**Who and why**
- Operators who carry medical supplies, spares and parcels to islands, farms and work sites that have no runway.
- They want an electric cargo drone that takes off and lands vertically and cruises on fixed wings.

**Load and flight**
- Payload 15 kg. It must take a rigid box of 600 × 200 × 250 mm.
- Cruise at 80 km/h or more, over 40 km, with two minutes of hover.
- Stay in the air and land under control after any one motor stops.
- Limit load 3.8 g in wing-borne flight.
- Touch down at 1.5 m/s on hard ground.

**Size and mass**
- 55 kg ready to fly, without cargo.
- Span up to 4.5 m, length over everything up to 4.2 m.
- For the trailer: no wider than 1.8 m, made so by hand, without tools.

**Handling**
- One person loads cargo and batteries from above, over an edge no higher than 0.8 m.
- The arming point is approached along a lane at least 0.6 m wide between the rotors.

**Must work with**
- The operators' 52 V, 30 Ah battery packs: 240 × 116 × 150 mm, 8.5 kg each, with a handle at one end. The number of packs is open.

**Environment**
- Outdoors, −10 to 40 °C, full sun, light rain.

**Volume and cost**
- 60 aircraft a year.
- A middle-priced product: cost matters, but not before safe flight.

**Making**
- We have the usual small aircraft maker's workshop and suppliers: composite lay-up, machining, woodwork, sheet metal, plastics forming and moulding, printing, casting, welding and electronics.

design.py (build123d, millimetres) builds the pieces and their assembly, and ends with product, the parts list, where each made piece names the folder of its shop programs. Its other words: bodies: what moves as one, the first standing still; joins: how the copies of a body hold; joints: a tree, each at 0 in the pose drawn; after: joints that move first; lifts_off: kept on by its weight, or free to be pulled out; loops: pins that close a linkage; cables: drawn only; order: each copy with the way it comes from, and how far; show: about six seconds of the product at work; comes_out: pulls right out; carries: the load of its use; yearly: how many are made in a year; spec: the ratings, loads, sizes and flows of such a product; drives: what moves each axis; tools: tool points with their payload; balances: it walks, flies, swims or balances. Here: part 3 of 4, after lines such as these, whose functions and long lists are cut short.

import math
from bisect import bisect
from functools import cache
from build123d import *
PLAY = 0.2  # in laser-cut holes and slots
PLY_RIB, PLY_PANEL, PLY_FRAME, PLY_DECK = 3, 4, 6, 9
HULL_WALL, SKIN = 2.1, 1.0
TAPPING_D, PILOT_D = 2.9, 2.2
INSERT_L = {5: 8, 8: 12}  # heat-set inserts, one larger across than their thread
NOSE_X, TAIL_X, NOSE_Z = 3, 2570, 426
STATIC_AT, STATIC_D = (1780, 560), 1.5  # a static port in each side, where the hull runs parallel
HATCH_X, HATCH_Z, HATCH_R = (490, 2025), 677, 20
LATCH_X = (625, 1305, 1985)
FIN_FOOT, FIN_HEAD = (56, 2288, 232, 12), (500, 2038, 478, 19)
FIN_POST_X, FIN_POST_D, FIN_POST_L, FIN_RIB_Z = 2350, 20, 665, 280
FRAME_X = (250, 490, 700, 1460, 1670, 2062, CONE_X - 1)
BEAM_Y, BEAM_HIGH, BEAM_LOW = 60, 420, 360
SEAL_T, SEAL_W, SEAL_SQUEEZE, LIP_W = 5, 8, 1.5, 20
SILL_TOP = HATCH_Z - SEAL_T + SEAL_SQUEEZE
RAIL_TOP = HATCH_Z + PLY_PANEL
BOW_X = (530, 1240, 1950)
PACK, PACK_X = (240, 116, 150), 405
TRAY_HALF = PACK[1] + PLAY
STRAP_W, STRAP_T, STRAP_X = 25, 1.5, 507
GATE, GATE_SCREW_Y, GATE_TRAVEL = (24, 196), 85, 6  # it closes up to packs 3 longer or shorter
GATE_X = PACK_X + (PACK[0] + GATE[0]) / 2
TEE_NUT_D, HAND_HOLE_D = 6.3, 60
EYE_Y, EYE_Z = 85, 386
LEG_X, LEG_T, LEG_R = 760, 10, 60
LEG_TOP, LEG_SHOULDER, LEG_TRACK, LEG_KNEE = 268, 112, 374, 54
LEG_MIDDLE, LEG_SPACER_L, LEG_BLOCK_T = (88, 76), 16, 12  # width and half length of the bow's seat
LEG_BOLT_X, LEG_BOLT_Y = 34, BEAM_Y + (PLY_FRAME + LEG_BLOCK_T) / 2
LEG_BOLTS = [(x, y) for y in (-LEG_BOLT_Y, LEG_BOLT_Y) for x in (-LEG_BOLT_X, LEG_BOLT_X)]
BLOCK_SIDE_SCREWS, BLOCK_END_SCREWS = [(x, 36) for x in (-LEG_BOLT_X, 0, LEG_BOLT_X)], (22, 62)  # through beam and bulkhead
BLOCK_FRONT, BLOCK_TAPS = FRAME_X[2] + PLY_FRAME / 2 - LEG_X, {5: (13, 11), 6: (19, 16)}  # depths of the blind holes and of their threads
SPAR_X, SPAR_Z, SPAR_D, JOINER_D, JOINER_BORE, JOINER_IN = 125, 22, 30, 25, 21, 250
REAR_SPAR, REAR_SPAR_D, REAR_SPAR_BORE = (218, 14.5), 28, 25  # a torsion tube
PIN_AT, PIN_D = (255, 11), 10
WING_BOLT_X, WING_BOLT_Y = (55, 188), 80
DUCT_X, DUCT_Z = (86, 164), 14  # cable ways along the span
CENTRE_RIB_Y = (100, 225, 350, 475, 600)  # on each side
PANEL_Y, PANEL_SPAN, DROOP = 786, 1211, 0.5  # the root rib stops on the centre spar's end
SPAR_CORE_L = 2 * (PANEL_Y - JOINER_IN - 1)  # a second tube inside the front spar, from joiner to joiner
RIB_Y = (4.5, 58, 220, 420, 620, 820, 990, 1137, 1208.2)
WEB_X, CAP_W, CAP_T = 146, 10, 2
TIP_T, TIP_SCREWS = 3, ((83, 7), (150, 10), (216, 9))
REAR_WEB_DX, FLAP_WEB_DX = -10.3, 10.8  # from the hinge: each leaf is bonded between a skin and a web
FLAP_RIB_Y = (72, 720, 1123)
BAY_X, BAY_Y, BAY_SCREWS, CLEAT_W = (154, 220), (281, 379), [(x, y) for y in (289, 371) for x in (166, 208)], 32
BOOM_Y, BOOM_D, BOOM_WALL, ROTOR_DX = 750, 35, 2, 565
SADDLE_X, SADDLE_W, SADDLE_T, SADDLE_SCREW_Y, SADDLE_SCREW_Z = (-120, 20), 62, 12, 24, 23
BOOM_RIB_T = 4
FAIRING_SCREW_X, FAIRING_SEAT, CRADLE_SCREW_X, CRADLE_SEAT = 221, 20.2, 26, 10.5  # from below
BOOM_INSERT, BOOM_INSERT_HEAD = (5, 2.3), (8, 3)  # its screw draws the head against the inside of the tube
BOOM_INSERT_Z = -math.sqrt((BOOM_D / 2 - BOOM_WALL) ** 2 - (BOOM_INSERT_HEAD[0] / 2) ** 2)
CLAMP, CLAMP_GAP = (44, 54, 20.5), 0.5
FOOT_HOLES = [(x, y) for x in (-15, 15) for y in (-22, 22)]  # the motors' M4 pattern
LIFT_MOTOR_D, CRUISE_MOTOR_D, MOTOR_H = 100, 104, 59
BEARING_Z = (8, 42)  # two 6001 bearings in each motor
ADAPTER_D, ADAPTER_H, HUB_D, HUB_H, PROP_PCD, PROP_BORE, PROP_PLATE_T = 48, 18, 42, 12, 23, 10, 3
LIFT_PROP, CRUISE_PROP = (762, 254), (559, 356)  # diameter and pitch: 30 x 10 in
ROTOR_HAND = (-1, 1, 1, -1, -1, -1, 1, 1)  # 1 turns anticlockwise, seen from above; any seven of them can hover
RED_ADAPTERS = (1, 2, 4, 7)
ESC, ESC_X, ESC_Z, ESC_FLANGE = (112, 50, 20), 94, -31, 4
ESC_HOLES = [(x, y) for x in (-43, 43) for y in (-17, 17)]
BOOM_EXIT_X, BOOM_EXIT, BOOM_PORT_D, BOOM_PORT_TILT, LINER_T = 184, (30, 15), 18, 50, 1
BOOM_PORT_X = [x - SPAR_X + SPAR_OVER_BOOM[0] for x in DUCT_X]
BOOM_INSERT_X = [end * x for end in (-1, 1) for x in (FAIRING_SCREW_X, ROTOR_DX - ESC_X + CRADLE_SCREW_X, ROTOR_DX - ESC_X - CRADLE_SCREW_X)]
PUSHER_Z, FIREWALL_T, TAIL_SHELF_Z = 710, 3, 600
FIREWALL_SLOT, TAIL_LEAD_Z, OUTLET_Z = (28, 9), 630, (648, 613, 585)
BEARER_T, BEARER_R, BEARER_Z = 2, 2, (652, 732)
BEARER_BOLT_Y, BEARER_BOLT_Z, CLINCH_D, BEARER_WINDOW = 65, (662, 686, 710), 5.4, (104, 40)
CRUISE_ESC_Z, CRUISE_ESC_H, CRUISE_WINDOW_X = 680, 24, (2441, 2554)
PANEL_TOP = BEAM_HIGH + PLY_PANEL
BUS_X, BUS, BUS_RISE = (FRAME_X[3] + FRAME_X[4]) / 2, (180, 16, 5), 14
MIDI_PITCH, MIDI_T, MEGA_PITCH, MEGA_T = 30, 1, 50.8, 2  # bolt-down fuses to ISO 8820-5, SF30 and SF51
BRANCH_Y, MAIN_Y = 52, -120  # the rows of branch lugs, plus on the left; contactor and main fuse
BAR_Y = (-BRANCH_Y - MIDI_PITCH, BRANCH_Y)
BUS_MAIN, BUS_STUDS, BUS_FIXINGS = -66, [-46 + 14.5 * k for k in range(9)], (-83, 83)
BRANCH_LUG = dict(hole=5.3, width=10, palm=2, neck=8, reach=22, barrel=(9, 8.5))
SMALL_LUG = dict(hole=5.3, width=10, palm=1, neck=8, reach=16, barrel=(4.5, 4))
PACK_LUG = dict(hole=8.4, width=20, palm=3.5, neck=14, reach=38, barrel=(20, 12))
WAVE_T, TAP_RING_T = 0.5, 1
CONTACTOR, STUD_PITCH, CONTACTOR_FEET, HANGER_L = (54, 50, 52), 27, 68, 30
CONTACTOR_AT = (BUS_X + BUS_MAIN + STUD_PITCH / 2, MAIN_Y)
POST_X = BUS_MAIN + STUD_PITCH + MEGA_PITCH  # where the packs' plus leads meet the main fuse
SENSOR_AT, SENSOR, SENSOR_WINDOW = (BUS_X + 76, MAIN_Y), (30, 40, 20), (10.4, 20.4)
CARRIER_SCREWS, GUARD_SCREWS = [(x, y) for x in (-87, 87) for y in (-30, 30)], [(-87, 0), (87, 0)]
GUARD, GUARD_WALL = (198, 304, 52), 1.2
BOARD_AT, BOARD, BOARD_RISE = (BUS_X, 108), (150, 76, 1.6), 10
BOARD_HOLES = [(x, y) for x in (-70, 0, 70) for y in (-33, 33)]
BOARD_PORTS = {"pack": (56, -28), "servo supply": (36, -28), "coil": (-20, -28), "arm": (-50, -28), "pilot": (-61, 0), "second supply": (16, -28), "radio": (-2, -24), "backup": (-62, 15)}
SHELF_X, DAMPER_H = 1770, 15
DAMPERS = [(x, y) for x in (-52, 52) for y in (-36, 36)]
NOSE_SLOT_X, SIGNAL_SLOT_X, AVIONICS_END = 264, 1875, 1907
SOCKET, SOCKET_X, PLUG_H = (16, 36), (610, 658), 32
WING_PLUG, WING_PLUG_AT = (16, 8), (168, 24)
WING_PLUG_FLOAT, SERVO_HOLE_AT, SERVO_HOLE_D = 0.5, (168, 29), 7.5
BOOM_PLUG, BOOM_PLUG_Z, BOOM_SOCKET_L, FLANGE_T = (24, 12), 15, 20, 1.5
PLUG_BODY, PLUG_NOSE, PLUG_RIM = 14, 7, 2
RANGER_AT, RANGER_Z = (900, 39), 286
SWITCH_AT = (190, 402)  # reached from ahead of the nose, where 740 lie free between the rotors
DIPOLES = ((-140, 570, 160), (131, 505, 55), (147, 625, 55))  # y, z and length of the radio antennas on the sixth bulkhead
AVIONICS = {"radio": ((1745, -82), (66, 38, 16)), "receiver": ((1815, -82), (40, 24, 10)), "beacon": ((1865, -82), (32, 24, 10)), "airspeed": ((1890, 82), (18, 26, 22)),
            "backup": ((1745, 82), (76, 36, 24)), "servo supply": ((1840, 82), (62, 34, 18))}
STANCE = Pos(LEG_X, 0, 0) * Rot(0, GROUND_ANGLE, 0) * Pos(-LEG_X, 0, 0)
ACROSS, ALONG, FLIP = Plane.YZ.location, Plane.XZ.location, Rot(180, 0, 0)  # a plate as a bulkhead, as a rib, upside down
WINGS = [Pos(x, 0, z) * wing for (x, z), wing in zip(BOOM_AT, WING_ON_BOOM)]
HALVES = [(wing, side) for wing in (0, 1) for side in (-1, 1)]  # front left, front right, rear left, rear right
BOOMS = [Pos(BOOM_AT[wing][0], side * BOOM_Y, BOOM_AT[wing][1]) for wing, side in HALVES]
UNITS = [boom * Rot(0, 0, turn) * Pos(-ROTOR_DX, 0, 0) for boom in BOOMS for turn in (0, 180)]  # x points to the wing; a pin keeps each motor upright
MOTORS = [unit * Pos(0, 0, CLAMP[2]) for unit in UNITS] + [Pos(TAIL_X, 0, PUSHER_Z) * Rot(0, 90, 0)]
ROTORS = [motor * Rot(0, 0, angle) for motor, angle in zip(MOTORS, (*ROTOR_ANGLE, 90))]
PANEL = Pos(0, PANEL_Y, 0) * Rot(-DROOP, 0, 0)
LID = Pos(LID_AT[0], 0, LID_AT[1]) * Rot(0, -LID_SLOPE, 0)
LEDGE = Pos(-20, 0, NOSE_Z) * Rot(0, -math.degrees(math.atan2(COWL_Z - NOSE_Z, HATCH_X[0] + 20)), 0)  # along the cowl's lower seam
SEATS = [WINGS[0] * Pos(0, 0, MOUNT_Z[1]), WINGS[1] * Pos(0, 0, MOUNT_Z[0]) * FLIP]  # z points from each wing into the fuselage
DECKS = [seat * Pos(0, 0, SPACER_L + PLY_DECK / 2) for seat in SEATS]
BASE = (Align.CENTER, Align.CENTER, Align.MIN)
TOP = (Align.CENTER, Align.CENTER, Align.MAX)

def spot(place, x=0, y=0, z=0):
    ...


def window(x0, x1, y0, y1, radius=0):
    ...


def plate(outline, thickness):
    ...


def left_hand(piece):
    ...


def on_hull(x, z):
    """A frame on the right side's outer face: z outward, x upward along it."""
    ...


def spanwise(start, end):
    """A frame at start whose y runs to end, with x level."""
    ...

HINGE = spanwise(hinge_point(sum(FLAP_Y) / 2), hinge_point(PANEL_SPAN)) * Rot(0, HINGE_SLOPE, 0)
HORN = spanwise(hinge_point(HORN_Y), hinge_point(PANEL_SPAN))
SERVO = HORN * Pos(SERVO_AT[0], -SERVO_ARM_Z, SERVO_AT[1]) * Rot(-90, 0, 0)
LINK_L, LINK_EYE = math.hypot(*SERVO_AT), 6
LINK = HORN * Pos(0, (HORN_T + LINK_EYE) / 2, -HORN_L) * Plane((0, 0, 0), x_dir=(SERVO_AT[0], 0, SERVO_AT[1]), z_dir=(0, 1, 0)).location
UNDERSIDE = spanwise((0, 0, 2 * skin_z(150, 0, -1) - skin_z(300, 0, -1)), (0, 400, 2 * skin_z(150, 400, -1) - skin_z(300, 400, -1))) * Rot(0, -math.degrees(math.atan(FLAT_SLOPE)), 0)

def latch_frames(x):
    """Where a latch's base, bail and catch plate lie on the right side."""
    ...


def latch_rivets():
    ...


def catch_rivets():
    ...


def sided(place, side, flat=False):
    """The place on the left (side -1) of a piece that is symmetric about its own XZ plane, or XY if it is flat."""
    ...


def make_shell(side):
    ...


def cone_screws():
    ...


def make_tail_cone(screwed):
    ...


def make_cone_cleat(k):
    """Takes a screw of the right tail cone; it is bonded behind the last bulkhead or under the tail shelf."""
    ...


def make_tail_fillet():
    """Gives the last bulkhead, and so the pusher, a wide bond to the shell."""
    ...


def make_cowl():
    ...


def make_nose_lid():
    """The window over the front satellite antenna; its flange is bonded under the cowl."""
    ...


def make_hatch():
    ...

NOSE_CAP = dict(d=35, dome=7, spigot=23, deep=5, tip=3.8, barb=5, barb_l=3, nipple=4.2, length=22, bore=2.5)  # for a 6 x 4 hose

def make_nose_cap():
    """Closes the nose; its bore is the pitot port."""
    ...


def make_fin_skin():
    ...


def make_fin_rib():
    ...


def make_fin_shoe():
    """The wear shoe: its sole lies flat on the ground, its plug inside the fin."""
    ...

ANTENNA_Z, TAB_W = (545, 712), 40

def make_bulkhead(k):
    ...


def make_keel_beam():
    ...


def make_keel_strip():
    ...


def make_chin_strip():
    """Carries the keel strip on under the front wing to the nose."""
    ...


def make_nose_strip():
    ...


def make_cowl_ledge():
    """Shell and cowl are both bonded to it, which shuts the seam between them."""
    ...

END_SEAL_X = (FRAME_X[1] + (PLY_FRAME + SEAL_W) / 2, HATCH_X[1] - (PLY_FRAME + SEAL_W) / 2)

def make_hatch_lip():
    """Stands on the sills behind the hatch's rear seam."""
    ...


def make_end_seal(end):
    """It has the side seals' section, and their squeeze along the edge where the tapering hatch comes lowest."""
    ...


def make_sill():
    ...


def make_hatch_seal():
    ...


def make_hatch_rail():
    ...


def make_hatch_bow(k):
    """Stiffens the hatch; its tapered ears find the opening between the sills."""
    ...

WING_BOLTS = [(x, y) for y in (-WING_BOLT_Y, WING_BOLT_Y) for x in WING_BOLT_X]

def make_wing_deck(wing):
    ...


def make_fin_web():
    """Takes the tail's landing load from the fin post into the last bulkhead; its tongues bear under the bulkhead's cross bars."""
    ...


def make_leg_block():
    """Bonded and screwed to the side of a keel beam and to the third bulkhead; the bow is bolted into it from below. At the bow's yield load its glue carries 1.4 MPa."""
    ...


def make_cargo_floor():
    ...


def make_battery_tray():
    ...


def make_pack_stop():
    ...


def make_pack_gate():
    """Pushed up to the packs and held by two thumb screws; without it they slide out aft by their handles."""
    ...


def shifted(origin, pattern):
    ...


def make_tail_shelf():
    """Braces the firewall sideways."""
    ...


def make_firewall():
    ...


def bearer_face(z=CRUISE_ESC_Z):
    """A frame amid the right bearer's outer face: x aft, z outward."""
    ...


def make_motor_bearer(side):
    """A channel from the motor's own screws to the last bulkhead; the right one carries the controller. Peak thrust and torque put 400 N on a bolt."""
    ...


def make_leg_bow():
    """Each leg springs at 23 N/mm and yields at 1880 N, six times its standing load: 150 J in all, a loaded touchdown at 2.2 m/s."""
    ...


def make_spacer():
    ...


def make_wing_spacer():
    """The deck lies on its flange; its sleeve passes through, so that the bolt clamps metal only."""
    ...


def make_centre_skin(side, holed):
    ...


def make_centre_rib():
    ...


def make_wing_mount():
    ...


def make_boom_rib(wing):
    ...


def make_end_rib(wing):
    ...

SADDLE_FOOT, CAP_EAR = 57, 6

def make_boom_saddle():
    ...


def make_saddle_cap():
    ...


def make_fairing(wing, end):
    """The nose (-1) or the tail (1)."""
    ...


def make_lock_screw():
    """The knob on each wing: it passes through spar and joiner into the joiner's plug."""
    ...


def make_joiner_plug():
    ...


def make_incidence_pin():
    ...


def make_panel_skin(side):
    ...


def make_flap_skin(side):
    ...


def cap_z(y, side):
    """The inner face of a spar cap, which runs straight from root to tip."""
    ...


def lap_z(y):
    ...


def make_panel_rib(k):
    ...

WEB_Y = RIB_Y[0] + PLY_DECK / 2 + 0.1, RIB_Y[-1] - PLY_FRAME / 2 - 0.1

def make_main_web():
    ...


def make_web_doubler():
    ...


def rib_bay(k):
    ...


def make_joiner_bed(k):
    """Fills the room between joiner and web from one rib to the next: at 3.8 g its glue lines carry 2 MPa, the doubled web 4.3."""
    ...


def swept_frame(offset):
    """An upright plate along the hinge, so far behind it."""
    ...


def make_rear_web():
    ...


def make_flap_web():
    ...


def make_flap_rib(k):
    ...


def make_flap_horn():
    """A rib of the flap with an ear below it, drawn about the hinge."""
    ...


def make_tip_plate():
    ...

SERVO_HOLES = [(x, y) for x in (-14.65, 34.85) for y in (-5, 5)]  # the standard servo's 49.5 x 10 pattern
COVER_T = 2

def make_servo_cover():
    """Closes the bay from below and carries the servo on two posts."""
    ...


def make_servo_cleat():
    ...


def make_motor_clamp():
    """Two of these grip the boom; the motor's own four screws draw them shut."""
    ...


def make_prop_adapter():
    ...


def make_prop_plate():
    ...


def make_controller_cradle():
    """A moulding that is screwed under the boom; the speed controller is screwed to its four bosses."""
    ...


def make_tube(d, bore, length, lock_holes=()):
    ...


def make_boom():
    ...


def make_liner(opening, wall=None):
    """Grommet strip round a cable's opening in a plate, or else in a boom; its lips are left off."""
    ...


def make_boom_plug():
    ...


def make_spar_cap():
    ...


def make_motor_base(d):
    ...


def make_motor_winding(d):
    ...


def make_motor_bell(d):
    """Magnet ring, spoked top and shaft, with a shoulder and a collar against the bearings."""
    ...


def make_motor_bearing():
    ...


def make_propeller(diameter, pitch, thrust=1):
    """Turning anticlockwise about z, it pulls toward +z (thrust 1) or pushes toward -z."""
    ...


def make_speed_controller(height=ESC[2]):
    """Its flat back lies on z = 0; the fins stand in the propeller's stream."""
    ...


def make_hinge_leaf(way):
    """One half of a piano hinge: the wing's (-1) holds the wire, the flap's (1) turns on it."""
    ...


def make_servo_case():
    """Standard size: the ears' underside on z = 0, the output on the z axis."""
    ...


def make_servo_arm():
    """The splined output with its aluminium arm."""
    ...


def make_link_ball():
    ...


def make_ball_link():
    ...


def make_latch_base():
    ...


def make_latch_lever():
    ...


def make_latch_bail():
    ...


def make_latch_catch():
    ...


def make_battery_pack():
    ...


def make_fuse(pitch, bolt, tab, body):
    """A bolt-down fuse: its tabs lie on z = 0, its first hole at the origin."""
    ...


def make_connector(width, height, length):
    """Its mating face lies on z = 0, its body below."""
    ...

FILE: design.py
def make_plug(width, height):
    """Its body lies below z = 0; its keyed nose stands above."""
    with BuildPart() as plug:
        Box(width, height, PLUG_BODY, align=TOP)
        Box(width - 2 * PLUG_RIM, height - 2 * PLUG_RIM, PLUG_NOSE, align=BASE)
        chamfer(plug.edges().group_by(Axis.Z)[-1], 1)
        with Locations((width / 2 - PLUG_RIM, 0)):
            Box(4, 2.6, PLUG_NOSE, align=BASE, mode=Mode.SUBTRACT)
    return plug.part


def make_socket(width, height, length, play, flange=0):
    """Its mouth lies on z = 0, its body below."""
    with BuildPart() as socket:
        Box(width, height, length, align=TOP)
        if flange:
            Box(width + 4, height + 4, flange, align=TOP)
        with BuildSketch():
            Rectangle(width - 2 * (PLUG_RIM - play), height - 2 * (PLUG_RIM - play))
            with Locations((width / 2 - PLUG_RIM, 0)):
                Rectangle(3, 1.6, mode=Mode.SUBTRACT)
        extrude(amount=-PLUG_NOSE - 0.5, mode=Mode.SUBTRACT)
    return socket.part


def make_pack_socket():
    with BuildPart() as socket:
        add(make_connector(*SOCKET[::-1], 15))
        Box(SOCKET[0] + 6, SOCKET[1] + 6, 3, align=TOP)
        with GridLocations(0, 18, 1, 2):
            Hole(3.5, 13)
    return socket.part


def make_pack_plug():
    with BuildPart() as plug:
        add(make_connector(*SOCKET[::-1], PLUG_H))
        with GridLocations(0, 18, 1, 2):
            Cylinder(3.5, 12, align=BASE)
    return plug.part


def make_strap():
    with BuildSketch() as band:
        add(window(-TRAY_HALF - STRAP_T, TRAY_HALF + STRAP_T, -PLY_PANEL - STRAP_T, PACK[2] + STRAP_T, STRAP_T))
        add(window(-TRAY_HALF, TRAY_HALF, -PLY_PANEL, PACK[2]), mode=Mode.SUBTRACT)
    return plate(band.sketch, STRAP_W)


def make_damper():
    with BuildPart() as damper:
        Cylinder(7.5, DAMPER_H, align=BASE)
        with Locations((0, 0, 0), (0, 0, DAMPER_H)):
            Cylinder(2, 10, mode=Mode.SUBTRACT)
    return damper.part


def make_eye_bolt():
    with BuildPart() as eye:
        Cylinder(8.5, 5, align=BASE)
        Cylinder(3, 16, align=TOP)
        with Locations((0, 0, 15)):
            Torus(11, 3, rotation=(90, 0, 0))
    return eye.part


def make_cap_screw(d, length):
    head, key = {3: (5.5, 2.5), 4: (7, 3), 5: (8.5, 4), 6: (10, 5)}[d]
    with BuildPart() as screw:
        Cylinder(head / 2, d, align=BASE)
        Cylinder(d / 2, length, align=TOP)
        with BuildSketch(Plane.XY.offset(d)):
            RegularPolygon(key / 2, 6, major_radius=False)
        extrude(amount=-0.55 * d, mode=Mode.SUBTRACT)
    return screw.part


def make_button_screw(d, length):
    with BuildPart() as screw:
        with BuildSketch(Plane.XZ):
            Polygon((0, -length), (d / 2, -length), (d / 2, 0), (0.95 * d, 0), (0.95 * d, 0.08 * d), (0.75 * d, 0.34 * d), (0.4 * d, 0.55 * d), (0, 0.55 * d), align=None)
        revolve(axis=Axis.Z)
        with BuildSketch(Plane.XY.offset(0.55 * d)):
            RegularPolygon({3: 2, 4: 2.5, 5: 3}[d] / 2, 6, major_radius=False)
        extrude(amount=-0.35 * d, mode=Mode.SUBTRACT)
    return screw.part


def make_terminal_screw():
    """M5 x 10 with a captive conical washer, drawn flat."""
    with BuildPart() as screw:
        with Locations((0, 0, 1)):
            add(make_button_screw(5, 10))
        Cylinder(5, 1, align=BASE)
    return screw.part


def make_thumb_screw():
    with BuildPart() as screw:
        Cylinder(2.5, 12, align=TOP)
        Cylinder(6, 5, align=BASE)
        with Locations((0, 0, 5)):
            Cylinder(9.5, 6, align=BASE)
        chamfer(screw.edges().sort_by(Axis.Z)[-1], 1)
    return screw.part


def make_flanged_hexagon(shank=0):
    """An M8 flange nut or, with a shank, a flange bolt."""
    with BuildPart() as head:
        add(make_hexagon(13, 8, 8))
        add(make_washer(17.9, 8, 1.2))
        if shank:
            with Locations((0, 0, 8)):
                Cylinder(4, shank + 8, align=TOP)
    return head.part


def make_collared(d, height, shank, length, bore=0):
    """A tee nut, clinch nut or hole plug: the collar stands on z = 0, the shank lies below."""
    with BuildPart() as collared:
        Cylinder(d / 2, height, align=BASE)
        Cylinder(shank / 2, length, align=TOP)
        if bore:
            Hole(bore / 2)
    return collared.part


def make_tapping_screw(length):
    with BuildPart() as screw:
        with BuildSketch(Plane.XZ):
            Polygon((0, -length), (0.3, -length), (TAPPING_D / 2, 2.3 - length), (TAPPING_D / 2, 0), (2.75, 0), (2.75, 1.4), (1.8, 2.4), (0, 2.4), align=None)
        revolve(axis=Axis.Z)
        with BuildSketch(Plane.XY.offset(2.4)):
            Rectangle(3, 0.7)
            Rectangle(0.7, 3)
        extrude(amount=-1.3, mode=Mode.SUBTRACT)
    return screw.part


def make_hexagon(across, height, thread):
    with BuildPart() as nut:
        with BuildSketch():
            RegularPolygon(across / 2, 6, major_radius=False)
            Circle(thread / 2, mode=Mode.SUBTRACT)
        extrude(amount=height)
    return nut.part


def make_lock_nut(d):
    across, height, collar = {3: (5.5, 2.4, 1.6), 6: (10, 5.2, 1.8)}[d]
    with BuildPart() as nut:
        add(make_hexagon(across, height, d))
        with Locations((0, 0, height)):
            Cone(0.47 * across, 0.4 * across, collar, align=BASE)
        Hole(d / 2)
    return nut.part


WASHER_T, RIVET_GRIP = 1.6, HULL_WALL + 0.9


def make_washer(d, bore, thickness):
    with BuildPart() as washer:
        Cylinder(d / 2, thickness, align=BASE)
        Hole(bore / 2)
    return washer.part


def make_insert(d):
    with BuildPart() as insert:
        Cylinder((d + 1) / 2, INSERT_L[d], align=TOP)
        Hole(d / 2)
    return insert.part


def make_rivet():
    with BuildPart() as rivet:
        with BuildSketch(Plane.XZ):
            Polygon((0, -RIVET_GRIP - 1.5), (1.4, -RIVET_GRIP - 1.1), (2.2, -RIVET_GRIP), (1.25, -RIVET_GRIP), (1.25, 0), (2.2, 0), (1.4, 1.1), (0, 1.5), align=None)
        revolve(axis=Axis.Z)
    return rivet.part


def make_rod(d, length, align):
    with BuildPart() as rod:
        Cylinder(d / 2, length, align=align)
    return rod.part


# ================================================================ Places

def put(piece, *places):
    return [STANCE * place * piece for place in places or [Location()]]


def both(*places, flat=False):
    """Left copies, then right ones."""
    return [sided(place, side, flat) for side in (-1, 1) for place in places]


def on_wings(*places, flat=False):
    """Places on the right wing, for each of the four half wings in turn."""
    return [sided(WINGS[wing] * place, side, flat) for wing, side in HALVES for place in places]


def on_panels(*places, flat=False):
    return on_wings(*[PANEL * place for place in places], flat=flat)


def each(frames, *places):
    return [frame * place for frame in frames for place in places]


def rib_at(y):
    return Pos(0, y, 0) * ALONG


def pattern(holes, z, turn=Location()):
    return [Pos(x, y, z) * turn for x, y in holes]


def at(place, x=0, y=0, z=0):
    """A point of a frame, as the aircraft stands on the floor."""
    return [round(v, 3) for v in spot(STANCE * place, x, y, z)]


def way(place, x=0, y=0, z=0):
    return [round(v, 6) for v in spot(STANCE * place, x, y, z) - spot(STANCE * place)]


BODY, OUTBOARD, INBOARD = Location(), Rot(-90, 0, 0), Rot(90, 0, 0)
PANELS, LINK_ENDS = on_panels(BODY), on_panels(LINK, LINK * Pos(LINK_L, 0, 0) * Rot(0, 0, 180))
PACKS = [Pos(PACK_X, side * (TRAY_HALF - PACK[1] / 2), PANEL_TOP) for side in (-1, 1)]
SOCKETS = [Pos(x, 0, PANEL_TOP + 3) for x in SOCKET_X]
BUS_TOP = PANEL_TOP + BUS_RISE + BUS[2]
CARRIER = Pos(BUS_X, 0, PANEL_TOP)
BUS_BARS = [Pos(BUS_X, y, BUS_TOP) for y in BAR_Y]
BRANCH_FUSES = [BUS_BARS[0] * Pos(x, 0, 0) * Rot(0, 0, 90) for x in BUS_STUDS]
PLUS_LUGS, MINUS_LUGS = each(BRANCH_FUSES, Pos(MIDI_PITCH, 0, MIDI_T)), [BUS_BARS[1] * Pos(x, 0, 0) * Rot(0, 0, -90) for x in BUS_STUDS]
BOARD_LUG = MINUS_LUGS[-1] * Pos(0, 0, BRANCH_LUG["palm"]) * Rot(0, 0, 180)
TERMINALS = each(BRANCH_FUSES, Pos(0, 0, MIDI_T)) + each(PLUS_LUGS + MINUS_LUGS[:-1], Pos(0, 0, BRANCH_LUG["palm"])) + [BOARD_LUG * Pos(0, 0, SMALL_LUG["palm"])]
MAIN_FUSE = CARRIER * Pos(BUS_MAIN + STUD_PITCH, MAIN_Y, BUS_RISE)
PACK_LUGS = [MAIN_FUSE * Pos(MEGA_PITCH, 0, MEGA_T), BUS_BARS[1] * Pos(BUS_MAIN, 0, 0) * Rot(0, 0, -90)]
TAP_FUSE = PACK_LUGS[0] * Pos(0, 0, PACK_LUG["palm"])
AFT, AHEAD = Rot(0, 90, 0), Rot(0, -90, 0)

EYES = [Pos(x, side * EYE_Y, EYE_Z) * turn for x, turn in ((FRAME_X[2] + PLY_FRAME / 2, AFT), (FRAME_X[3] - PLY_FRAME / 2, AHEAD)) for side in (-1, 1)]
LEG_BLOCK = Pos(LEG_X, LEG_BOLT_Y, LEG_TOP + LEG_SPACER_L)
BLOCK_SCREWS = both(*[LEG_BLOCK * Pos(x, -LEG_BLOCK_T / 2 - PLY_FRAME, z) * INBOARD for x, z in BLOCK_SIDE_SCREWS], *[LEG_BLOCK * Pos(BLOCK_FRONT - PLY_FRAME, 0, z) * AHEAD for z in BLOCK_END_SCREWS])
BEARER_BOLTS = both(*[Pos(FRAME_X[6] - PLY_FRAME / 2, BEARER_BOLT_Y, z) * AHEAD for z in BEARER_BOLT_Z])
BOOM_SOCKETS = on_wings(*[Pos(x, BOOM_Y - SADDLE_W / 2 + FLANGE_T, BOOM_PLUG_Z) * OUTBOARD for x in DUCT_X])
END_RIB_Y = BOOM_Y + SADDLE_W / 2 + BOOM_RIB_T
STATIC_PORTS = both(on_hull(*STATIC_AT) * Pos(0, 0, -HULL_WALL - PLAY) * FLIP)
RADIO_ANTENNAS = [Pos(FRAME_X[5] - PLY_FRAME / 2, y, z) * Rot(math.copysign(8, -y), 0, 0) * AHEAD for y, z, _ in DIPOLES]
GATE_SCREWS = [(GATE_X, side * GATE_SCREW_Y) for side in (-1, 1)]
LOCKS = on_wings(Pos(SPAR_X, BOOM_Y, SPAR_Z + SPAR_D / 2))
SWITCH = on_hull(*SWITCH_AT)
SHELF_TOP = PANEL_TOP + DAMPER_H + PLY_PANEL
ANTENNAS = [Pos(FRAME_X[k] - 45, 0, z + PLY_FRAME / 2) for k, z in zip((0, 5), ANTENNA_Z)]
LATCHES, BAILS, CATCHES = [both(*[latch_frames(x)[k] for x in LATCH_X]) for k in range(3)]
PROP_SCREWS = [Pos(0, 0, MOTOR_H + ADAPTER_H + HUB_H + PROP_PLATE_T) * hole for hole in PolarLocations(PROP_PCD / 2, 4, 45).local_locations]
CCW, CW = [[k for k, hand in enumerate(ROTOR_HAND) if hand == wanted] for wanted in (1, -1)]
BLACK_ADAPTERS = [k for k in range(9) if k not in RED_ADAPTERS]



def lead(d, colour, points):
    """A cable along a line of corners, each rounded to a little over three diameters."""
    points = [Vector(p) for p in points]
    legs = [b - a for a, b in zip(points, points[1:])]
    through = [(points[0], legs[0])]
    for corner, before, after in zip(points[1:], legs, legs[1:]):
        back = max(3.1 * d * math.tan(math.radians(before.get_angle(after)) / 2), 2)
        through += [(corner - before.normalized() * back, before), (corner + after.normalized() * back, after)]
    through.append((points[-1], legs[-1]))
    return {"d": d, "finish": f"{colour} rubber", "through": [["airframe", at(BODY, *p), way(BODY, *leg.normalized())] for p, leg in through]}


def beside(line, offset):
    """A line that runs parallel to another round all its corners."""
    ways = [(b - a).normalized() for a, b in zip(line, line[1:])]
    points = [line[0] + Vector(offset)]
    for corner, before, after in zip(line[1:], ways, ways[1:] + ways[-1:]):
        points.append(points[-1] + before * ((corner - points[-1]).dot(before + after) / before.dot(before + after)))
    return points


LOW_LANE, HIGH_LANE = 338, 392  # heights of the cable ways under the floor and over the front wing


def into_fuselage(wing, duct, side, lane):
    """Along a centre wing, through its deck, and on between the keel beams."""
    run = [spot(WINGS[wing], DUCT_X[duct], side * y, DUCT_Z) for y in (CENTRE_RIB_Y[-1] + 20, lane)]
    x, y = run[-1].X, side * lane
    onward = [[(x, HIGH_LANE), (540, HIGH_LANE), (640, LOW_LANE)], [(x, 480), (FRAME_X[5] + 14, LOW_LANE + 2)]][wing]
    return run + [Vector(x, y, z) for x, z in (*onward, (BUS_X, LOW_LANE))]


def barrel(lug, size=BRANCH_LUG, beyond=0, aside=0):
    """Where a lead leaves its lug, or a point further along it."""
    return spot(lug, size["reach"] + beyond, aside, size["barrel"][1] / 2)


def to_bus(line, stud, pole):
    lug = (PLUS_LUGS if pole < 0 else MINUS_LUGS)[stud]
    knee, last = barrel(lug, beyond=22), line[-1]
    return line[:-1] + [(knee.X, last.Y, last.Z), (knee.X, knee.Y, HIGH_LANE + 6), knee, barrel(lug)]


def on_unit(name, dx=0, dy=0):
    (x, y), size = AVIONICS[name]
    return Vector(x + dx, y + dy, PANEL_TOP + size[2])


def to_unit(line, end, z):
    """Up through the slot in the avionics deck, and down onto a unit."""
    last = Vector(line[-1])
    return line[:-1] + [(SIGNAL_SLOT_X, last.Y, last.Z), (SIGNAL_SLOT_X, last.Y, z), (end.X, end.Y, z), end]


def to_autopilot(line):
    last = Vector(line[-1])
    x = SIGNAL_SLOT_X + math.copysign(5, Vector(line[-2]).X - SIGNAL_SLOT_X)
    return line[:-1] + [(x, last.Y, last.Z), (x, last.Y, SHELF_TOP + 8), (SHELF_X + 44, 0.55 * last.Y, SHELF_TOP + 8)]


def lift_leads(k):
    (wing, side), duct, unit = HALVES[k // 2], k % 2, UNITS[k]
    hole = BOOM_PORT_X[duct]
    inner, outer, level = ESC_X + ESC[0] / 2, ESC_X - ESC[0] / 2, ESC_Z - 8
    in_boom = [spot(unit, inner, 0, ESC_Z - 5), spot(unit, inner + 7, 0, ESC_Z - 5), spot(unit, BOOM_EXIT_X + 19), spot(BOOMS[k // 2], hole), spot(BOOM_SOCKETS[k], 0, side * BOOM_PLUG[1] / 2, PLUG_BODY / 2 - 1)]
    in_wing = [spot(BOOM_SOCKETS[k], 0, 0, -BOOM_SOCKET_L), *into_fuselage(wing, duct, side, 22 + 15 * duct)]
    leads = [lead(2, "black", beside(in_boom, (0, 0, -3.6))), lead(2, "black", to_autopilot(beside(in_wing, (0, 0, -3.6))))]
    for colour, pole in (("red", -1), ("black", 1)):
        leads += [lead(5, colour, beside(in_boom, (0, 2.7 * pole, 0))), lead(5, colour, to_bus(beside(in_wing, (2.7 * pole, 0, 0)), k, pole))]
    phases = [(outer, level), (-22, level), (-50, -14), (-52, 16), (-39, 28)]
    leads += [lead(5, "black", [spot(unit, x, y, z) for x, z in phases]) for y in (-6, 0, 6)]
    if k < 2:
        slack = [((0, 12, level), (-4, 12, -100), (-34, 8, -104), (-78, 4, -60), (-60, -8, -44), (-30, -12, -100), (6, -12, -92), (10, -12, level)),
                 ((10, 12, level), (24, 12, -180), (24, -12, -180), (10, -12, level))][k]
        leads.append(lead(2.5, "black", [spot(unit, *p) for p in ((outer, 12, level), *slack, (outer, -12, level))]))
    return leads


def servo_leads(half):
    wing, side = HALVES[half]
    x, z = WING_PLUG_AT
    in_panel_run = [spot(SERVO, 2, 0, -26.7), *[Vector(178, y, lap_z(y) - 1) for y in (RIB_Y[2], RIB_Y[1] - 6)], Vector(x, PLUG_BODY, z)]
    across = [(END_RIB_Y - PLUG_BODY, z), (BOOM_Y, SERVO_HOLE_AT[1]), (BOOM_Y - SADDLE_W, SERVO_HOLE_AT[1])]
    line = [spot(WINGS[wing], x, side * y, height) for y, height in across] + into_fuselage(wing, 1, side, 12)
    cores = [lead(1.6, colour, [spot(PANELS[half], p.X + dx, side * p.Y, p.Z) for p in in_panel_run]) for colour, dx in (("black", -1.7), ("red", 0), ("orange", 1.7))]
    return cores + [lead(4, "orange", to_unit(line, on_unit("servo supply", 4 + 7 * half, -8), 470))]


def cruise_leads():
    def under_bearer(dx):
        start = spot(bearer_face(), dx, ESC[1] / 2, 5)
        return [start, Vector(start.X, start.Y, TAIL_LEAD_Z)]

    line = under_bearer(-22) + [Vector(p) for p in ((2445, 14, TAIL_LEAD_Z), (2395, 14, TAIL_LEAD_Z), (2345, 34, 600), (2290, 0, 480), (FRAME_X[5] + 24, 0, LOW_LANE + 2), (BUS_X, 0, LOW_LANE))]
    leads = [lead(7, colour, to_bus(beside(line, (3.5 * pole, -pole, 0)), 8, pole)) for colour, pole in (("red", -1), ("black", 1))]
    leads.append(lead(2, "black", to_autopilot(beside(line, (-8.5, 2.5, 0)))))
    return leads + [lead(5, "black", under_bearer(20 + y) + [(2530 + y, y, TAIL_LEAD_Z), (TAIL_X + 17, y, TAIL_LEAD_Z), (TAIL_X + 17, y, PUSHER_Z - CRUISE_MOTOR_D / 2 + 4)]) for y in (-6, 0, 6)]


def arched(d, colour, start, end, z):
    start, end = Vector(start), Vector(end)
    return lead(d, colour, [start, (start.X, start.Y, z), (end.X, end.Y, z), end])


def from_nose(y):
    return [(NOSE_SLOT_X, y, HIGH_LANE + 6), (540, y, HIGH_LANE + 6), (640, y, LOW_LANE + 6), (BUS_X, y, LOW_LANE + 6)]


def pilot_port(k):
    return Vector(SHELF_X + (-32, 32)[k // 4], (-20, -7, 7, 20)[k % 4], SHELF_TOP + 17)


def pack_leads(k):
    side, low, leads = 2 * k - 1, 313 + 9 * k, []
    for colour, pole, lug in (("red", -1, PACK_LUGS[0]), ("black", 1, PACK_LUGS[1])):
        plug, socket, pack = spot(SOCKETS[k], 9 * pole, 0, PLUG_H), spot(SOCKETS[k], 9 * pole, 0, -15), spot(PACKS[k], PACK[0] / 2, -side * 30, 90 + 6 * pole)
        y, (end, knee) = 4.2 * pole, [barrel(lug, PACK_LUG, beyond, 4.2 * side) for beyond in (0, SENSOR_AT[0] - BUS_X - POST_X - PACK_LUG["reach"])]
        riser = [(knee.X, y, low), (knee.X, knee.Y, HIGH_LANE)] if pole > 0 else [(BUS_X - 40, y, low), (knee.X, knee.Y, low + 50)]
        leads += [lead(8, colour, [plug, (plug.X, 0, pack.Z), pack]), lead(8, colour, [socket, (socket.X, y, low), *riser, knee, end])]
    return leads


def board_leads():
    level = PANEL_TOP + GUARD[2] - 11

    def rising(name, dx=0):
        x, y = BOARD_AT[0] + BOARD_PORTS[name][0] + dx, BOARD_AT[1] + BOARD_PORTS[name][1]
        return [(x, y, PANEL_TOP + BOARD_RISE + BOARD[2]), (x, y, level)]

    def aft(d, name, lane, end, z):
        y = BOARD_AT[1] + lane
        return lead(d, "black", [*rising(name), (BUS_X + 80, y, level), (FRAME_X[4] + 14, y, level), (end.X, end.Y, z), end])

    tap, arm_x, coil = spot(TAP_FUSE, 13, -19, 12), rising("arm")[0][0], (CONTACTOR_AT[0], MAIN_Y + 18)
    sensor = Vector(SENSOR_AT[0], MAIN_Y + SENSOR[1] / 2, BEAM_HIGH - SENSOR[2] + 4)
    return [lead(3, "red", [tap, tap + Vector(22, 0, 0), (tap.X + 22, MAIN_Y + 20, level), *rising("pack", -2)[::-1]]),
            lead(3, "black", [barrel(BOARD_LUG, SMALL_LUG), barrel(BOARD_LUG, SMALL_LUG, 12), (BUS_X + 48, BOARD_AT[1], level), *rising("pack", 2)[::-1]]),
            lead(3, "black", [*rising("coil"), (*coil, level), (*coil, PANEL_TOP + BUS_RISE - 5)]),
            lead(4, "black", [spot(SWITCH, 0, 0, -32), spot(SWITCH, 0, 0, -50), (FRAME_X[0] - 14, 29.5, HIGH_LANE + 6), *from_nose(29.5)[1:-1], (arm_x - 3, 29.5, LOW_LANE + 6), (arm_x - 3, 24, level), *rising("arm")[::-1]]),
            aft(4, "pilot", -12, pilot_port(2), 486), aft(3, "second supply", -6, pilot_port(3), 482), aft(3, "radio", 0, on_unit("radio", -20), 500),
            aft(3, "backup", 6, on_unit("backup"), 470), aft(3, "servo supply", 12, on_unit("servo supply", -20, 8), 470),
            lead(2, "black", to_autopilot([sensor, sensor + Vector(0, 12, 0), (sensor.X - 14, -BEAM_Y - 8, 378), (sensor.X - 14, -42, 378), (BUS_X, -42, 378)]))]


def avionics_leads():
    leads = [arched(3, "black", on_unit("servo supply", -20, -8), pilot_port(6), 474), arched(3, "black", on_unit("radio", -10), pilot_port(0), 476),
             arched(2, "black", on_unit("receiver"), pilot_port(4), 472), arched(2, "black", on_unit("beacon"), pilot_port(5), 478), arched(2, "black", on_unit("airspeed", -6), pilot_port(7), 490),
             lead(3, "black", to_autopilot([spot(ANTENNAS[0], 0, 30, 5), spot(ANTENNAS[0], 0, 52, 5), spot(ANTENNAS[0], 10, 52, -45), (NOSE_SLOT_X, 45, 490), *from_nose(45)])),
             lead(3, "black", to_autopilot([spot(ANTENNAS[1], 0, 30, 5), spot(ANTENNAS[1], 0, 52, 5), (2045, 45, 450), (2045, 45, HIGH_LANE), (BUS_X, 45, HIGH_LANE)])),
             lead(3, "black", to_autopilot([Vector(RANGER_AT[0], 30, RANGER_Z + 22), Vector(RANGER_AT[0], 30, 324), Vector(BUS_X, 30, 324)]))]
    for antenna, end in zip(RADIO_ANTENNAS, (on_unit("radio", 24), on_unit("receiver", 14, -5), on_unit("receiver", 14, 5))):  # coaxial leads
        leads.append(lead(2, "black", [spot(antenna, 0, 0, 2), spot(antenna, 0, 0, 24), (end.X, end.Y, 500), end]))
    for port, dy in zip(STATIC_PORTS, (2, 8)):  # static hoses
        end = on_unit("airspeed", 0, dy)
        leads.append(lead(4, "white", [spot(port, 0, 0, 10), spot(port, 0, 0, 36), (end.X, end.Y, 520), end]))
    nipple = NOSE_X + NOSE_CAP["length"] - NOSE_CAP["dome"]
    return leads + [lead(6, "white", to_unit([(nipple, 0, NOSE_Z), (110, 0, NOSE_Z), (220, -43, HIGH_LANE + 6), *from_nose(-43)[1:]], on_unit("airspeed", 0, -7), 486))]  # the pitot hose


# ================================================================ Assembly

if __name__ == "__main__":
    cowl, fin_skin, boom, servo_cover = make_cowl(), make_fin_skin(), make_boom(), make_servo_cover()
    upper_skin, lower_skin, upper_flap, lower_flap = make_panel_skin(1), make_panel_skin(-1), make_flap_skin(1), make_flap_skin(-1)
    lift_prop, adapter, branch_fuse = make_propeller(*LIFT_PROP), make_prop_adapter(), make_fuse(MIDI_PITCH, 5, MIDI_T, (13, 12, 7))
    left_panels, right_panels = PANELS[0::2], PANELS[1::2]
    leg_bolts, board_holes, dampers = shifted((LEG_X, 0), LEG_BOLTS), shifted(BOARD_AT, BOARD_HOLES), shifted((SHELF_X, 0), DAMPERS)
    controllers = each(UNITS, Pos(ESC_X, 0, ESC_Z)) + [bearer_face() * FLIP]
    assembly = Compound(children=[
        *put(make_shell(-1)),  # Left shell
        *put(make_shell(1)),  # Right shell
        *put(left_hand(cowl)),  # Left nose cowl
        *put(cowl),  # Right nose cowl
        *put(left_hand(make_tail_cone(False))),  # Left tail cone
        *put(make_tail_cone(True)),  # Right tail cone
        *put(make_cone_cleat(0)),  # Upper cone cleat
        *put(make_cone_cleat(1)),  # Lower cone cleat
        *put(make_cone_cleat(2)),  # Rear cone cleat
        *put(left_hand(make_tail_fillet())),  # Left tail fillet
        *put(make_tail_fillet()),  # Right tail fillet
        *put(make_tapping_screw(9.5), *each(cone_screws(), Pos(0, 0, 0.05))),  # Cone screw
        *put(make_nose_lid(), LID),  # Antenna window
        *put(make_nose_cap(), Pos(NOSE_X - 0.1, 0, NOSE_Z) * Rot(0, -90, 0)),  # Nose cap
        *put(left_hand(fin_skin)),  # Left fin skin
        *put(fin_skin),  # Right fin skin
        *put(make_fin_rib(), Pos(0, 0, FIN_RIB_Z)),  # Fin rib
        *put(make_fin_shoe()),  # Fin shoe
        *put(make_tube(FIN_POST_D, 16, FIN_POST_L), Pos(FIN_POST_X, 0, FIN_FOOT[0] + FIN_POST_L / 2)),  # Fin post
        *put(make_fin_web(), ALONG),  # Fin web
        *put(make_hatch()),  # Hatch
        *put(make_hatch_rail(), *both(Pos(0, 0, RAIL_TOP - PLY_PANEL / 2), flat=True)),  # Hatch rail
        *put(make_hatch_bow(0), Pos(BOW_X[0], 0, 0) * ACROSS),  # Front hatch bow
        *put(make_hatch_bow(1), Pos(BOW_X[1], 0, 0) * ACROSS),  # Middle hatch bow
        *put(make_hatch_bow(2), Pos(BOW_X[2], 0, 0) * ACROSS),  # Rear hatch bow
        *put(make_hatch_seal(), *both(Pos(0, 0, SILL_TOP + SEAL_T / 2), flat=True)),  # Hatch seal
        *put(make_end_seal(0), Pos(END_SEAL_X[0], 0, 0) * ACROSS),  # Front end seal
        *put(make_end_seal(1), Pos(END_SEAL_X[1], 0, 0) * ACROSS),  # Rear end seal
        *put(make_hatch_lip(), Pos(HATCH_X[1], 0, 0) * ACROSS),  # Hatch lip
        *put(make_latch_base(), *LATCHES),  # Latch base
        *put(make_latch_lever(), *LATCHES),  # Latch lever
        *put(make_latch_bail(), *BAILS),  # Latch bail
        *put(make_latch_catch(), *CATCHES),  # Latch catch
        *put(make_rivet(), *each(both(*latch_rivets()) + both(*catch_rivets()), Pos(0, 0, 0.8))),  # Latch rivet
        *put(make_bulkhead(0), Pos(FRAME_X[0], 0, 0) * ACROSS),  # Bulkhead A
        *put(make_bulkhead(1), Pos(FRAME_X[1], 0, 0) * ACROSS),  # Bulkhead B
        *put(make_bulkhead(2), Pos(FRAME_X[2], 0, 0) * ACROSS),  # Bulkhead C
        *put(make_bulkhead(3), Pos(FRAME_X[3], 0, 0) * ACROSS),  # Bulkhead D
        *put(make_bulkhead(4), Pos(FRAME_X[4], 0, 0) * ACROSS),  # Bulkhead E
        *put(make_bulkhead(5), Pos(FRAME_X[5], 0, 0) * ACROSS),  # Bulkhead F
        *put(make_bulkhead(6), Pos(FRAME_X[6], 0, 0) * ACROSS),  # Bulkhead G
        *put(make_keel_beam(), rib_at(-BEAM_Y), rib_at(BEAM_Y)),  # Keel beam
        *put(make_keel_strip(), ALONG),  # Keel strip
        *put(make_nose_strip(), ALONG),  # Nose strip
        *put(make_chin_strip(), ALONG),  # Chin strip
        *put(make_cowl_ledge(), *both(LEDGE, flat=True)),  # Cowl ledge
        *put(make_sill(), *both(Pos(0, 0, SILL_TOP - PLY_FRAME / 2), flat=True)),  # Sill
        *put(make_wing_deck(0), DECKS[0]),  # Front wing deck
        *put(make_wing_deck(1), DECKS[1]),  # Rear wing deck
        *put(make_leg_block(), *both(LEG_BLOCK * ALONG, flat=True)),  # Leg block
        *put(make_washer(10, 5.3, 1), *BLOCK_SCREWS),  # Block washer
        *put(make_cap_screw(5, 16), *each(BLOCK_SCREWS, Pos(0, 0, 1))),  # Block screw
        *put(make_cargo_floor(), Pos(0, 0, BEAM_LOW + PLY_RIB / 2)),  # Cargo floor
        *put(make_collared(HAND_HOLE_D + 6, 1.2, HAND_HOLE_D + 1.5, PLY_RIB - PLAY), Pos(*RANGER_AT, BEAM_LOW + PLY_RIB)),  # Floor plug
        *put(make_eye_bolt(), *EYES),  # Lashing eye
        *put(make_tail_shelf(), Pos(0, 0, TAIL_SHELF_Z)),  # Tail shelf
        *put(make_firewall(), Pos(TAIL_X - FIREWALL_T / 2, 0, 0) * ACROSS),  # Firewall
        *put(make_liner(SlotOverall(*FIREWALL_SLOT).face(), FIREWALL_T), Pos(TAIL_X - FIREWALL_T / 2, 0, TAIL_LEAD_Z) * ACROSS),  # Firewall grommet
        *put(make_motor_bearer(-1)),  # Left motor bearer
        *put(make_motor_bearer(1)),  # Right motor bearer
        *put(make_collared(7.9, 2, CLINCH_D, 0.9, 4), *each(BEARER_BOLTS, Pos(0, 0, -PLY_FRAME - BEARER_T) * FLIP)),  # Bearer nut
        *put(make_washer(9, 4.3, 0.8), *BEARER_BOLTS),  # Bearer washer
        *put(make_cap_screw(4, 12), *each(BEARER_BOLTS, Pos(0, 0, 0.8))),  # Bearer screw
        *put(make_leg_bow(), Pos(LEG_X, 0, 0)),  # Leg bow
        *put(make_spacer(), *pattern(leg_bolts, LEG_TOP)),  # Spacer
        *put(make_cap_screw(6, 40), *pattern(leg_bolts, LEG_TOP - LEG_T, FLIP)),  # Leg bolt
        *put(make_wing_spacer(), *each(SEATS, *pattern(WING_BOLTS, 0))),  # Wing spacer
        *put(make_washer(18, 6.4, WASHER_T), *each(DECKS, *pattern(WING_BOLTS, PLY_DECK / 2)), *each(EYES, Pos(0, 0, -PLY_FRAME) * FLIP)),  # Washer
        *put(make_lock_nut(6), *each(EYES, Pos(0, 0, -PLY_FRAME - WASHER_T) * FLIP)),  # Lock nut
        *put(make_cap_screw(6, 50), *each(DECKS, *pattern(WING_BOLTS, PLY_DECK / 2 + WASHER_T))),  # Bolt

        *put(make_centre_skin(1, True), WINGS[0]),  # Front upper centre skin
        *put(make_centre_skin(-1, False), WINGS[0]),  # Front lower centre skin
        *put(make_centre_skin(1, False), WINGS[1]),  # Rear upper centre skin
        *put(make_centre_skin(-1, True), WINGS[1]),  # Rear lower centre skin
        *put(make_tube(SPAR_D, JOINER_D, 2 * PANEL_Y, (-BOOM_Y, BOOM_Y)), *each(WINGS, Pos(SPAR_X, 0, SPAR_Z) * ALONG)),  # Centre spar
        *put(make_tube(JOINER_D - 0.1, JOINER_BORE, SPAR_CORE_L), WINGS[0] * Pos(SPAR_X, 0, SPAR_Z) * ALONG),  # Spar core
        *put(make_tube(REAR_SPAR_D, REAR_SPAR_BORE, 2 * BOOM_Y - SADDLE_W), *each(WINGS, Pos(REAR_SPAR[0], 0, REAR_SPAR[1]) * ALONG)),  # Rear spar
        *put(make_wing_mount(), *each(WINGS, rib_at(-WING_BOLT_Y), rib_at(WING_BOLT_Y))),  # Wing mount
        *put(make_centre_rib(), *each(WINGS, *[rib_at(side * y) for side in (-1, 1) for y in CENTRE_RIB_Y])),  # Centre rib
        *put(make_boom_rib(0), *on_wings(rib_at(BOOM_Y - (SADDLE_W + BOOM_RIB_T) / 2), flat=True)[:2]),  # Front boom rib
        *put(make_boom_rib(1), *on_wings(rib_at(BOOM_Y - (SADDLE_W + BOOM_RIB_T) / 2), flat=True)[2:]),  # Rear boom rib
        *put(make_end_rib(0), *on_wings(rib_at(BOOM_Y + (SADDLE_W + BOOM_RIB_T) / 2), flat=True)[:2]),  # Front end rib
        *put(make_end_rib(1), *on_wings(rib_at(BOOM_Y + (SADDLE_W + BOOM_RIB_T) / 2), flat=True)[2:]),  # Rear end rib
        *put(make_boom_saddle(), *each(BOOMS, *[Pos(x, 0, 0) * ACROSS for x in SADDLE_X])),  # Boom saddle
        *put(make_saddle_cap(), *each(BOOMS, *[Pos(x, 0, 0) * ACROSS for x in SADDLE_X])),  # Saddle cap
        *put(make_button_screw(5, 12), *each(BOOMS, *[Pos(x, side * (SADDLE_W / 2 + BOOM_RIB_T), SADDLE_SCREW_Z) * Rot(-90 * side, 0, 0) for side in (-1, 1) for x in SADDLE_X])),  # Saddle screw
        *put(make_cap_screw(4, 16), *each(BOOMS, *pattern([(x, side * SADDLE_SCREW_Y) for x in SADDLE_X for side in (-1, 1)], -CAP_EAR, FLIP))),  # Cap screw
        *put(make_rod(3, 6, BASE), *each(BOOMS, *[Pos(x, 0, -BOOM_D / 2 - 2.5) for x in SADDLE_X]), *each(MOTORS[:8], FLIP)),  # Boom pin
        *put(make_fairing(0, -1), *BOOMS[:2]),  # Front fairing nose
        *put(make_fairing(0, 1), *BOOMS[:2]),  # Front fairing tail
        *put(make_fairing(1, -1), *BOOMS[2:]),  # Rear fairing nose
        *put(make_fairing(1, 1), *BOOMS[2:]),  # Rear fairing tail
        *put(left_hand(boom), *BOOMS[0::2]),  # Left boom
        *put(boom, *BOOMS[1::2]),  # Right boom
        *put(make_collared(*BOOM_INSERT_HEAD, *BOOM_INSERT, 3), *each(BOOMS, *[Pos(x, 0, BOOM_INSERT_Z) for x in BOOM_INSERT_X])),  # Boom insert
        *put(make_button_screw(3, 8), *each(BOOMS, *[Pos(end * FAIRING_SCREW_X, 0, -FAIRING_SEAT) * FLIP for end in (-1, 1)])),  # Fairing screw
        *put(make_socket(*BOOM_PLUG, BOOM_SOCKET_L, 0, FLANGE_T), *BOOM_SOCKETS),  # Boom socket
        *put(make_plug(*BOOM_PLUG), *each(BOOM_SOCKETS, FLIP)),  # Boom plug
        *put(make_liner(Circle(BOOM_PORT_D / 2).face()), *[frame * Pos(x, 0, 0) * Rot(side * BOOM_PORT_TILT, 0, 0) for frame, (_, side) in zip(BOOMS, HALVES) for x in BOOM_PORT_X]),  # Port grommet
        *put(make_liner(SlotOverall(*BOOM_EXIT).face()), *each(UNITS, Pos(BOOM_EXIT_X, 0, 0) * FLIP)),  # Exit grommet
        *put(make_liner(Circle(SERVO_HOLE_D / 2).face(), BOOM_RIB_T), *on_wings(rib_at(BOOM_Y - (SADDLE_W + BOOM_RIB_T) / 2) * Pos(SERVO_HOLE_AT), flat=True)),  # Rib grommet
        *put(make_lock_screw(), *each(LOCKS, Pos(0, 0, WAVE_T))),  # Wing lock screw
        *put(make_washer(10, 5.3, WAVE_T), *LOCKS),  # Wave washer
        *put(make_socket(*WING_PLUG, PLUG_BODY, WING_PLUG_FLOAT), *on_wings(Pos(WING_PLUG_AT[0], END_RIB_Y, WING_PLUG_AT[1]) * OUTBOARD)),  # Wing socket

        *put(left_hand(upper_skin), *left_panels),  # Left upper panel skin
        *put(upper_skin, *right_panels),  # Right upper panel skin
        *put(left_hand(lower_skin), *left_panels),  # Left lower panel skin
        *put(lower_skin, *right_panels),  # Right lower panel skin
        *put(make_panel_rib(0), *on_panels(rib_at(RIB_Y[0]), flat=True)),  # Panel rib A
        *put(make_panel_rib(1), *on_panels(rib_at(RIB_Y[1]), flat=True)),  # Panel rib B
        *put(make_panel_rib(2), *on_panels(rib_at(RIB_Y[2]), flat=True)),  # Panel rib C
        *put(make_panel_rib(3), *on_panels(rib_at(RIB_Y[3]), flat=True)),  # Panel rib D
        *put(make_panel_rib(4), *on_panels(rib_at(RIB_Y[4]), flat=True)),  # Panel rib E
        *put(make_panel_rib(5), *on_panels(rib_at(RIB_Y[5]), flat=True)),  # Panel rib F
        *put(make_panel_rib(6), *on_panels(rib_at(RIB_Y[6]), flat=True)),  # Panel rib G
        *put(make_panel_rib(7), *on_panels(rib_at(RIB_Y[7]), flat=True)),  # Panel rib H
        *put(make_panel_rib(8), *on_panels(rib_at(RIB_Y[8]), flat=True)),  # Panel rib I
        *put(make_main_web(), *on_panels(Pos(WEB_X, 0, 0) * ACROSS, flat=True)),  # Main web
        *put(make_web_doubler(), *on_panels(Pos(WEB_X + PLY_PANEL, 0, 0) * ACROSS, flat=True)),  # Web doubler
        *put(make_joiner_bed(0), *on_wings(Pos(SPAR_X, PANEL_Y + sum(rib_bay(0)) / 2, SPAR_Z))),  # Inner joiner bed
        *put(make_joiner_bed(1), *on_wings(Pos(SPAR_X, PANEL_Y + sum(rib_bay(1)) / 2, SPAR_Z))),  # Outer joiner bed
        *put(make_spar_cap(), *on_panels(*[spanwise(*[(WEB_X, y, cap_z(y, side) + side * CAP_T / 2) for y in (sum(WEB_Y) / 2, WEB_Y[1])]) for side in (-1, 1)])),  # Spar cap
        *put(make_rear_web(), *on_panels(swept_frame(REAR_WEB_DX), flat=True)),  # Rear web
        *put(make_tube(JOINER_D - 0.1, JOINER_BORE, 2 * JOINER_IN, [PANEL_Y - BOOM_Y]), *[WINGS[wing] * Pos(SPAR_X, side * PANEL_Y, SPAR_Z) * Rot(0, 0, 90 - 90 * side) * ALONG for wing, side in HALVES]),  # Joiner
        *put(make_joiner_plug(), *on_wings(Pos(SPAR_X, BOOM_Y, SPAR_Z) * ALONG, flat=True)),  # Joiner plug

        *put(make_incidence_pin(), *on_wings(Pos(PIN_AT[0], PANEL_Y - 16, PIN_AT[1]) * OUTBOARD)),  # Incidence pin
        *put(make_plug(*WING_PLUG), *on_panels(Pos(WING_PLUG_AT[0], 0, WING_PLUG_AT[1]) * INBOARD)),  # Wing plug
        *put(make_tip_plate(), *on_panels(rib_at(RIB_Y[-1] + (PLY_FRAME + TIP_T) / 2), flat=True)),  # Tip plate
        *put(make_tapping_screw(9.5), *on_panels(*[Pos(x, RIB_Y[-1] + PLY_FRAME / 2 + TIP_T, z) * OUTBOARD for x, z in TIP_SCREWS])),  # Tip screw
        *put(left_hand(upper_flap), *left_panels),  # Left upper flap skin
        *put(upper_flap, *right_panels),  # Right upper flap skin
        *put(left_hand(lower_flap), *left_panels),  # Left lower flap skin
        *put(lower_flap, *right_panels),  # Right lower flap skin
        *put(make_flap_web(), *on_panels(swept_frame(FLAP_WEB_DX), flat=True)),  # Flap web
        *put(make_flap_rib(0), *on_panels(rib_at(FLAP_RIB_Y[0]), flat=True)),  # Flap rib A
        *put(make_flap_rib(1), *on_panels(rib_at(FLAP_RIB_Y[1]), flat=True)),  # Flap rib B
        *put(make_flap_rib(2), *on_panels(rib_at(FLAP_RIB_Y[2]), flat=True)),  # Flap rib C
        *put(make_flap_horn(), *on_panels(HORN * ALONG, flat=True)),  # Flap horn
        *put(make_hinge_leaf(-1), *on_panels(HINGE)),  # Hinge wing leaf
        *put(make_hinge_leaf(1), *on_panels(HINGE)),  # Hinge flap leaf
        *put(make_servo_case(), *on_panels(SERVO)),  # Servo case
        *put(make_servo_arm(), *on_panels(SERVO * Rot(0, 0, 90))),  # Servo arm
        *put(left_hand(servo_cover), *left_panels),  # Left servo cover
        *put(servo_cover, *right_panels),  # Right servo cover
        *put(make_servo_cleat(), *on_panels(*[UNDERSIDE * Pos(sum(BAY_X) / 2, y, PLY_FRAME / 2) * Rot(0, 0, turn) for y, turn in zip(BAY_Y, (0, 180))], flat=True)),  # Servo cleat
        *put(make_tapping_screw(9.5), *on_panels(*each([SERVO], *pattern(SERVO_HOLES, 2.5)), *each([UNDERSIDE], *pattern(BAY_SCREWS, -COVER_T, FLIP)))),  # Servo screw
        *put(make_ball_link(), *LINK_ENDS),  # Ball link
        *put(make_link_ball(), *LINK_ENDS),  # Link ball
        *put(make_hexagon(5.5, 2.4, 3), *each(LINK_ENDS, Pos(20, 0, 0) * ACROSS)),  # Jam nut
        *put(make_rod(3, 50, TOP), *on_panels(LINK * Pos(LINK_L / 2 + 25, 0, 0) * Rot(0, 90, 0))),  # Pushrod
        *put(make_cap_screw(3, 10), *each(LINK_ENDS, Pos(0, 0, LINK_EYE / 2))),  # Link screw

        *put(make_motor_clamp(), *each(UNITS, ACROSS, FLIP * ACROSS)),  # Motor clamp
        *put(make_cap_screw(4, 50), *each(UNITS, *pattern(FOOT_HOLES, -CLAMP[2], FLIP))),  # Clamp screw
        *put(make_boom_plug(), *each(UNITS, Pos(-CLAMP[0] / 2, 0, 0) * Rot(0, -90, 0))),  # Boom end plug
        *put(make_controller_cradle(), *controllers[:8]),  # Controller cradle
        *put(make_button_screw(3, 8), *each(controllers[:8], *[Pos(end * CRADLE_SCREW_X, 0, CRADLE_SEAT) * FLIP for end in (-1, 1)])),  # Cradle screw
        *put(make_speed_controller(), *controllers[:8]),  # Speed controller
        *put(make_speed_controller(CRUISE_ESC_H), controllers[8]),  # Cruise controller
        *put(make_tapping_screw(13), *each(controllers, *pattern(ESC_HOLES, -ESC_FLANGE, FLIP))),  # Controller screw
        *put(make_motor_base(LIFT_MOTOR_D), *MOTORS[:8]),  # Lift motor base
        *put(make_motor_winding(LIFT_MOTOR_D), *MOTORS[:8]),  # Lift motor stator
        *put(make_motor_bearing(), *each(MOTORS[:8], *[Pos(0, 0, z) for z in BEARING_Z])),  # Lift motor bearing
        *put(make_motor_bell(LIFT_MOTOR_D), *ROTORS[:8]),  # Lift motor bell
        *put(make_motor_base(CRUISE_MOTOR_D), MOTORS[8]),  # Cruise motor base
        *put(make_motor_winding(CRUISE_MOTOR_D), MOTORS[8]),  # Cruise motor stator
        *put(make_motor_bearing(), *each(MOTORS[8:], *[Pos(0, 0, z) for z in BEARING_Z])),  # Cruise motor bearing
        *put(make_motor_bell(CRUISE_MOTOR_D), ROTORS[8]),  # Cruise motor bell
        *put(make_cap_screw(4, 14), *each(MOTORS[8:], *pattern(FOOT_HOLES, -FIREWALL_T - BEARER_T, FLIP))),  # Firewall screw
        *put(adapter, *each([ROTORS[k] for k in RED_ADAPTERS], Pos(0, 0, MOTOR_H))),  # Red propeller adapter
        *put(adapter, *each([ROTORS[k] for k in BLACK_ADAPTERS], Pos(0, 0, MOTOR_H))),  # Black propeller adapter
        *put(left_hand(lift_prop), *each([ROTORS[k] for k in CW], Pos(0, 0, MOTOR_H + ADAPTER_H))),  # Lift propeller CW
        *put(lift_prop, *each([ROTORS[k] for k in CCW], Pos(0, 0, MOTOR_H + ADAPTER_H))),  # Lift propeller CCW
        *put(make_propeller(*CRUISE_PROP, -1), ROTORS[8] * Pos(0, 0, MOTOR_H + ADAPTER_H)),  # Pusher propeller
        *put(make_prop_plate(), *each(ROTORS, Pos(0, 0, MOTOR_H + ADAPTER_H + HUB_H + PROP_PLATE_T / 2))),  # Propeller plate
        *put(make_cap_screw(4, 40), *each(ROTORS, *PROP_SCREWS)),  # Propeller screw

        *put(make_battery_tray(), Pos(0, 0, PANEL_TOP - PLY_PANEL / 2)),  # Battery tray
        *put(make_pack_stop(), *each(PACKS, Pos(-PACK[0] / 2 - 6, 0, PLY_DECK / 2))),  # Pack stop
        *put(make_pack_gate(), Pos(GATE_X, 0, PANEL_TOP + PLY_FRAME / 2)),  # Pack gate
        *put(make_collared(15, 1.2, TEE_NUT_D, PLY_PANEL - PLAY, 5), *pattern(GATE_SCREWS, BEAM_HIGH, FLIP)),  # Tee nut
        *put(make_thumb_screw(), *pattern(GATE_SCREWS, PANEL_TOP + PLY_FRAME), *each([CARRIER], *pattern(GUARD_SCREWS, GUARD[2]))),  # Thumb screw
        *put(make_battery_pack(), *PACKS),  # Battery pack
        *put(make_strap(), Pos(STRAP_X, 0, PANEL_TOP) * ACROSS),  # Pack strap
        *put(make_pack_socket(), *each(SOCKETS, Rot(0, 0, 90))),  # Pack socket
        *put(make_pack_plug(), *each(SOCKETS, Rot(0, 0, 90) * FLIP)),  # Pack plug
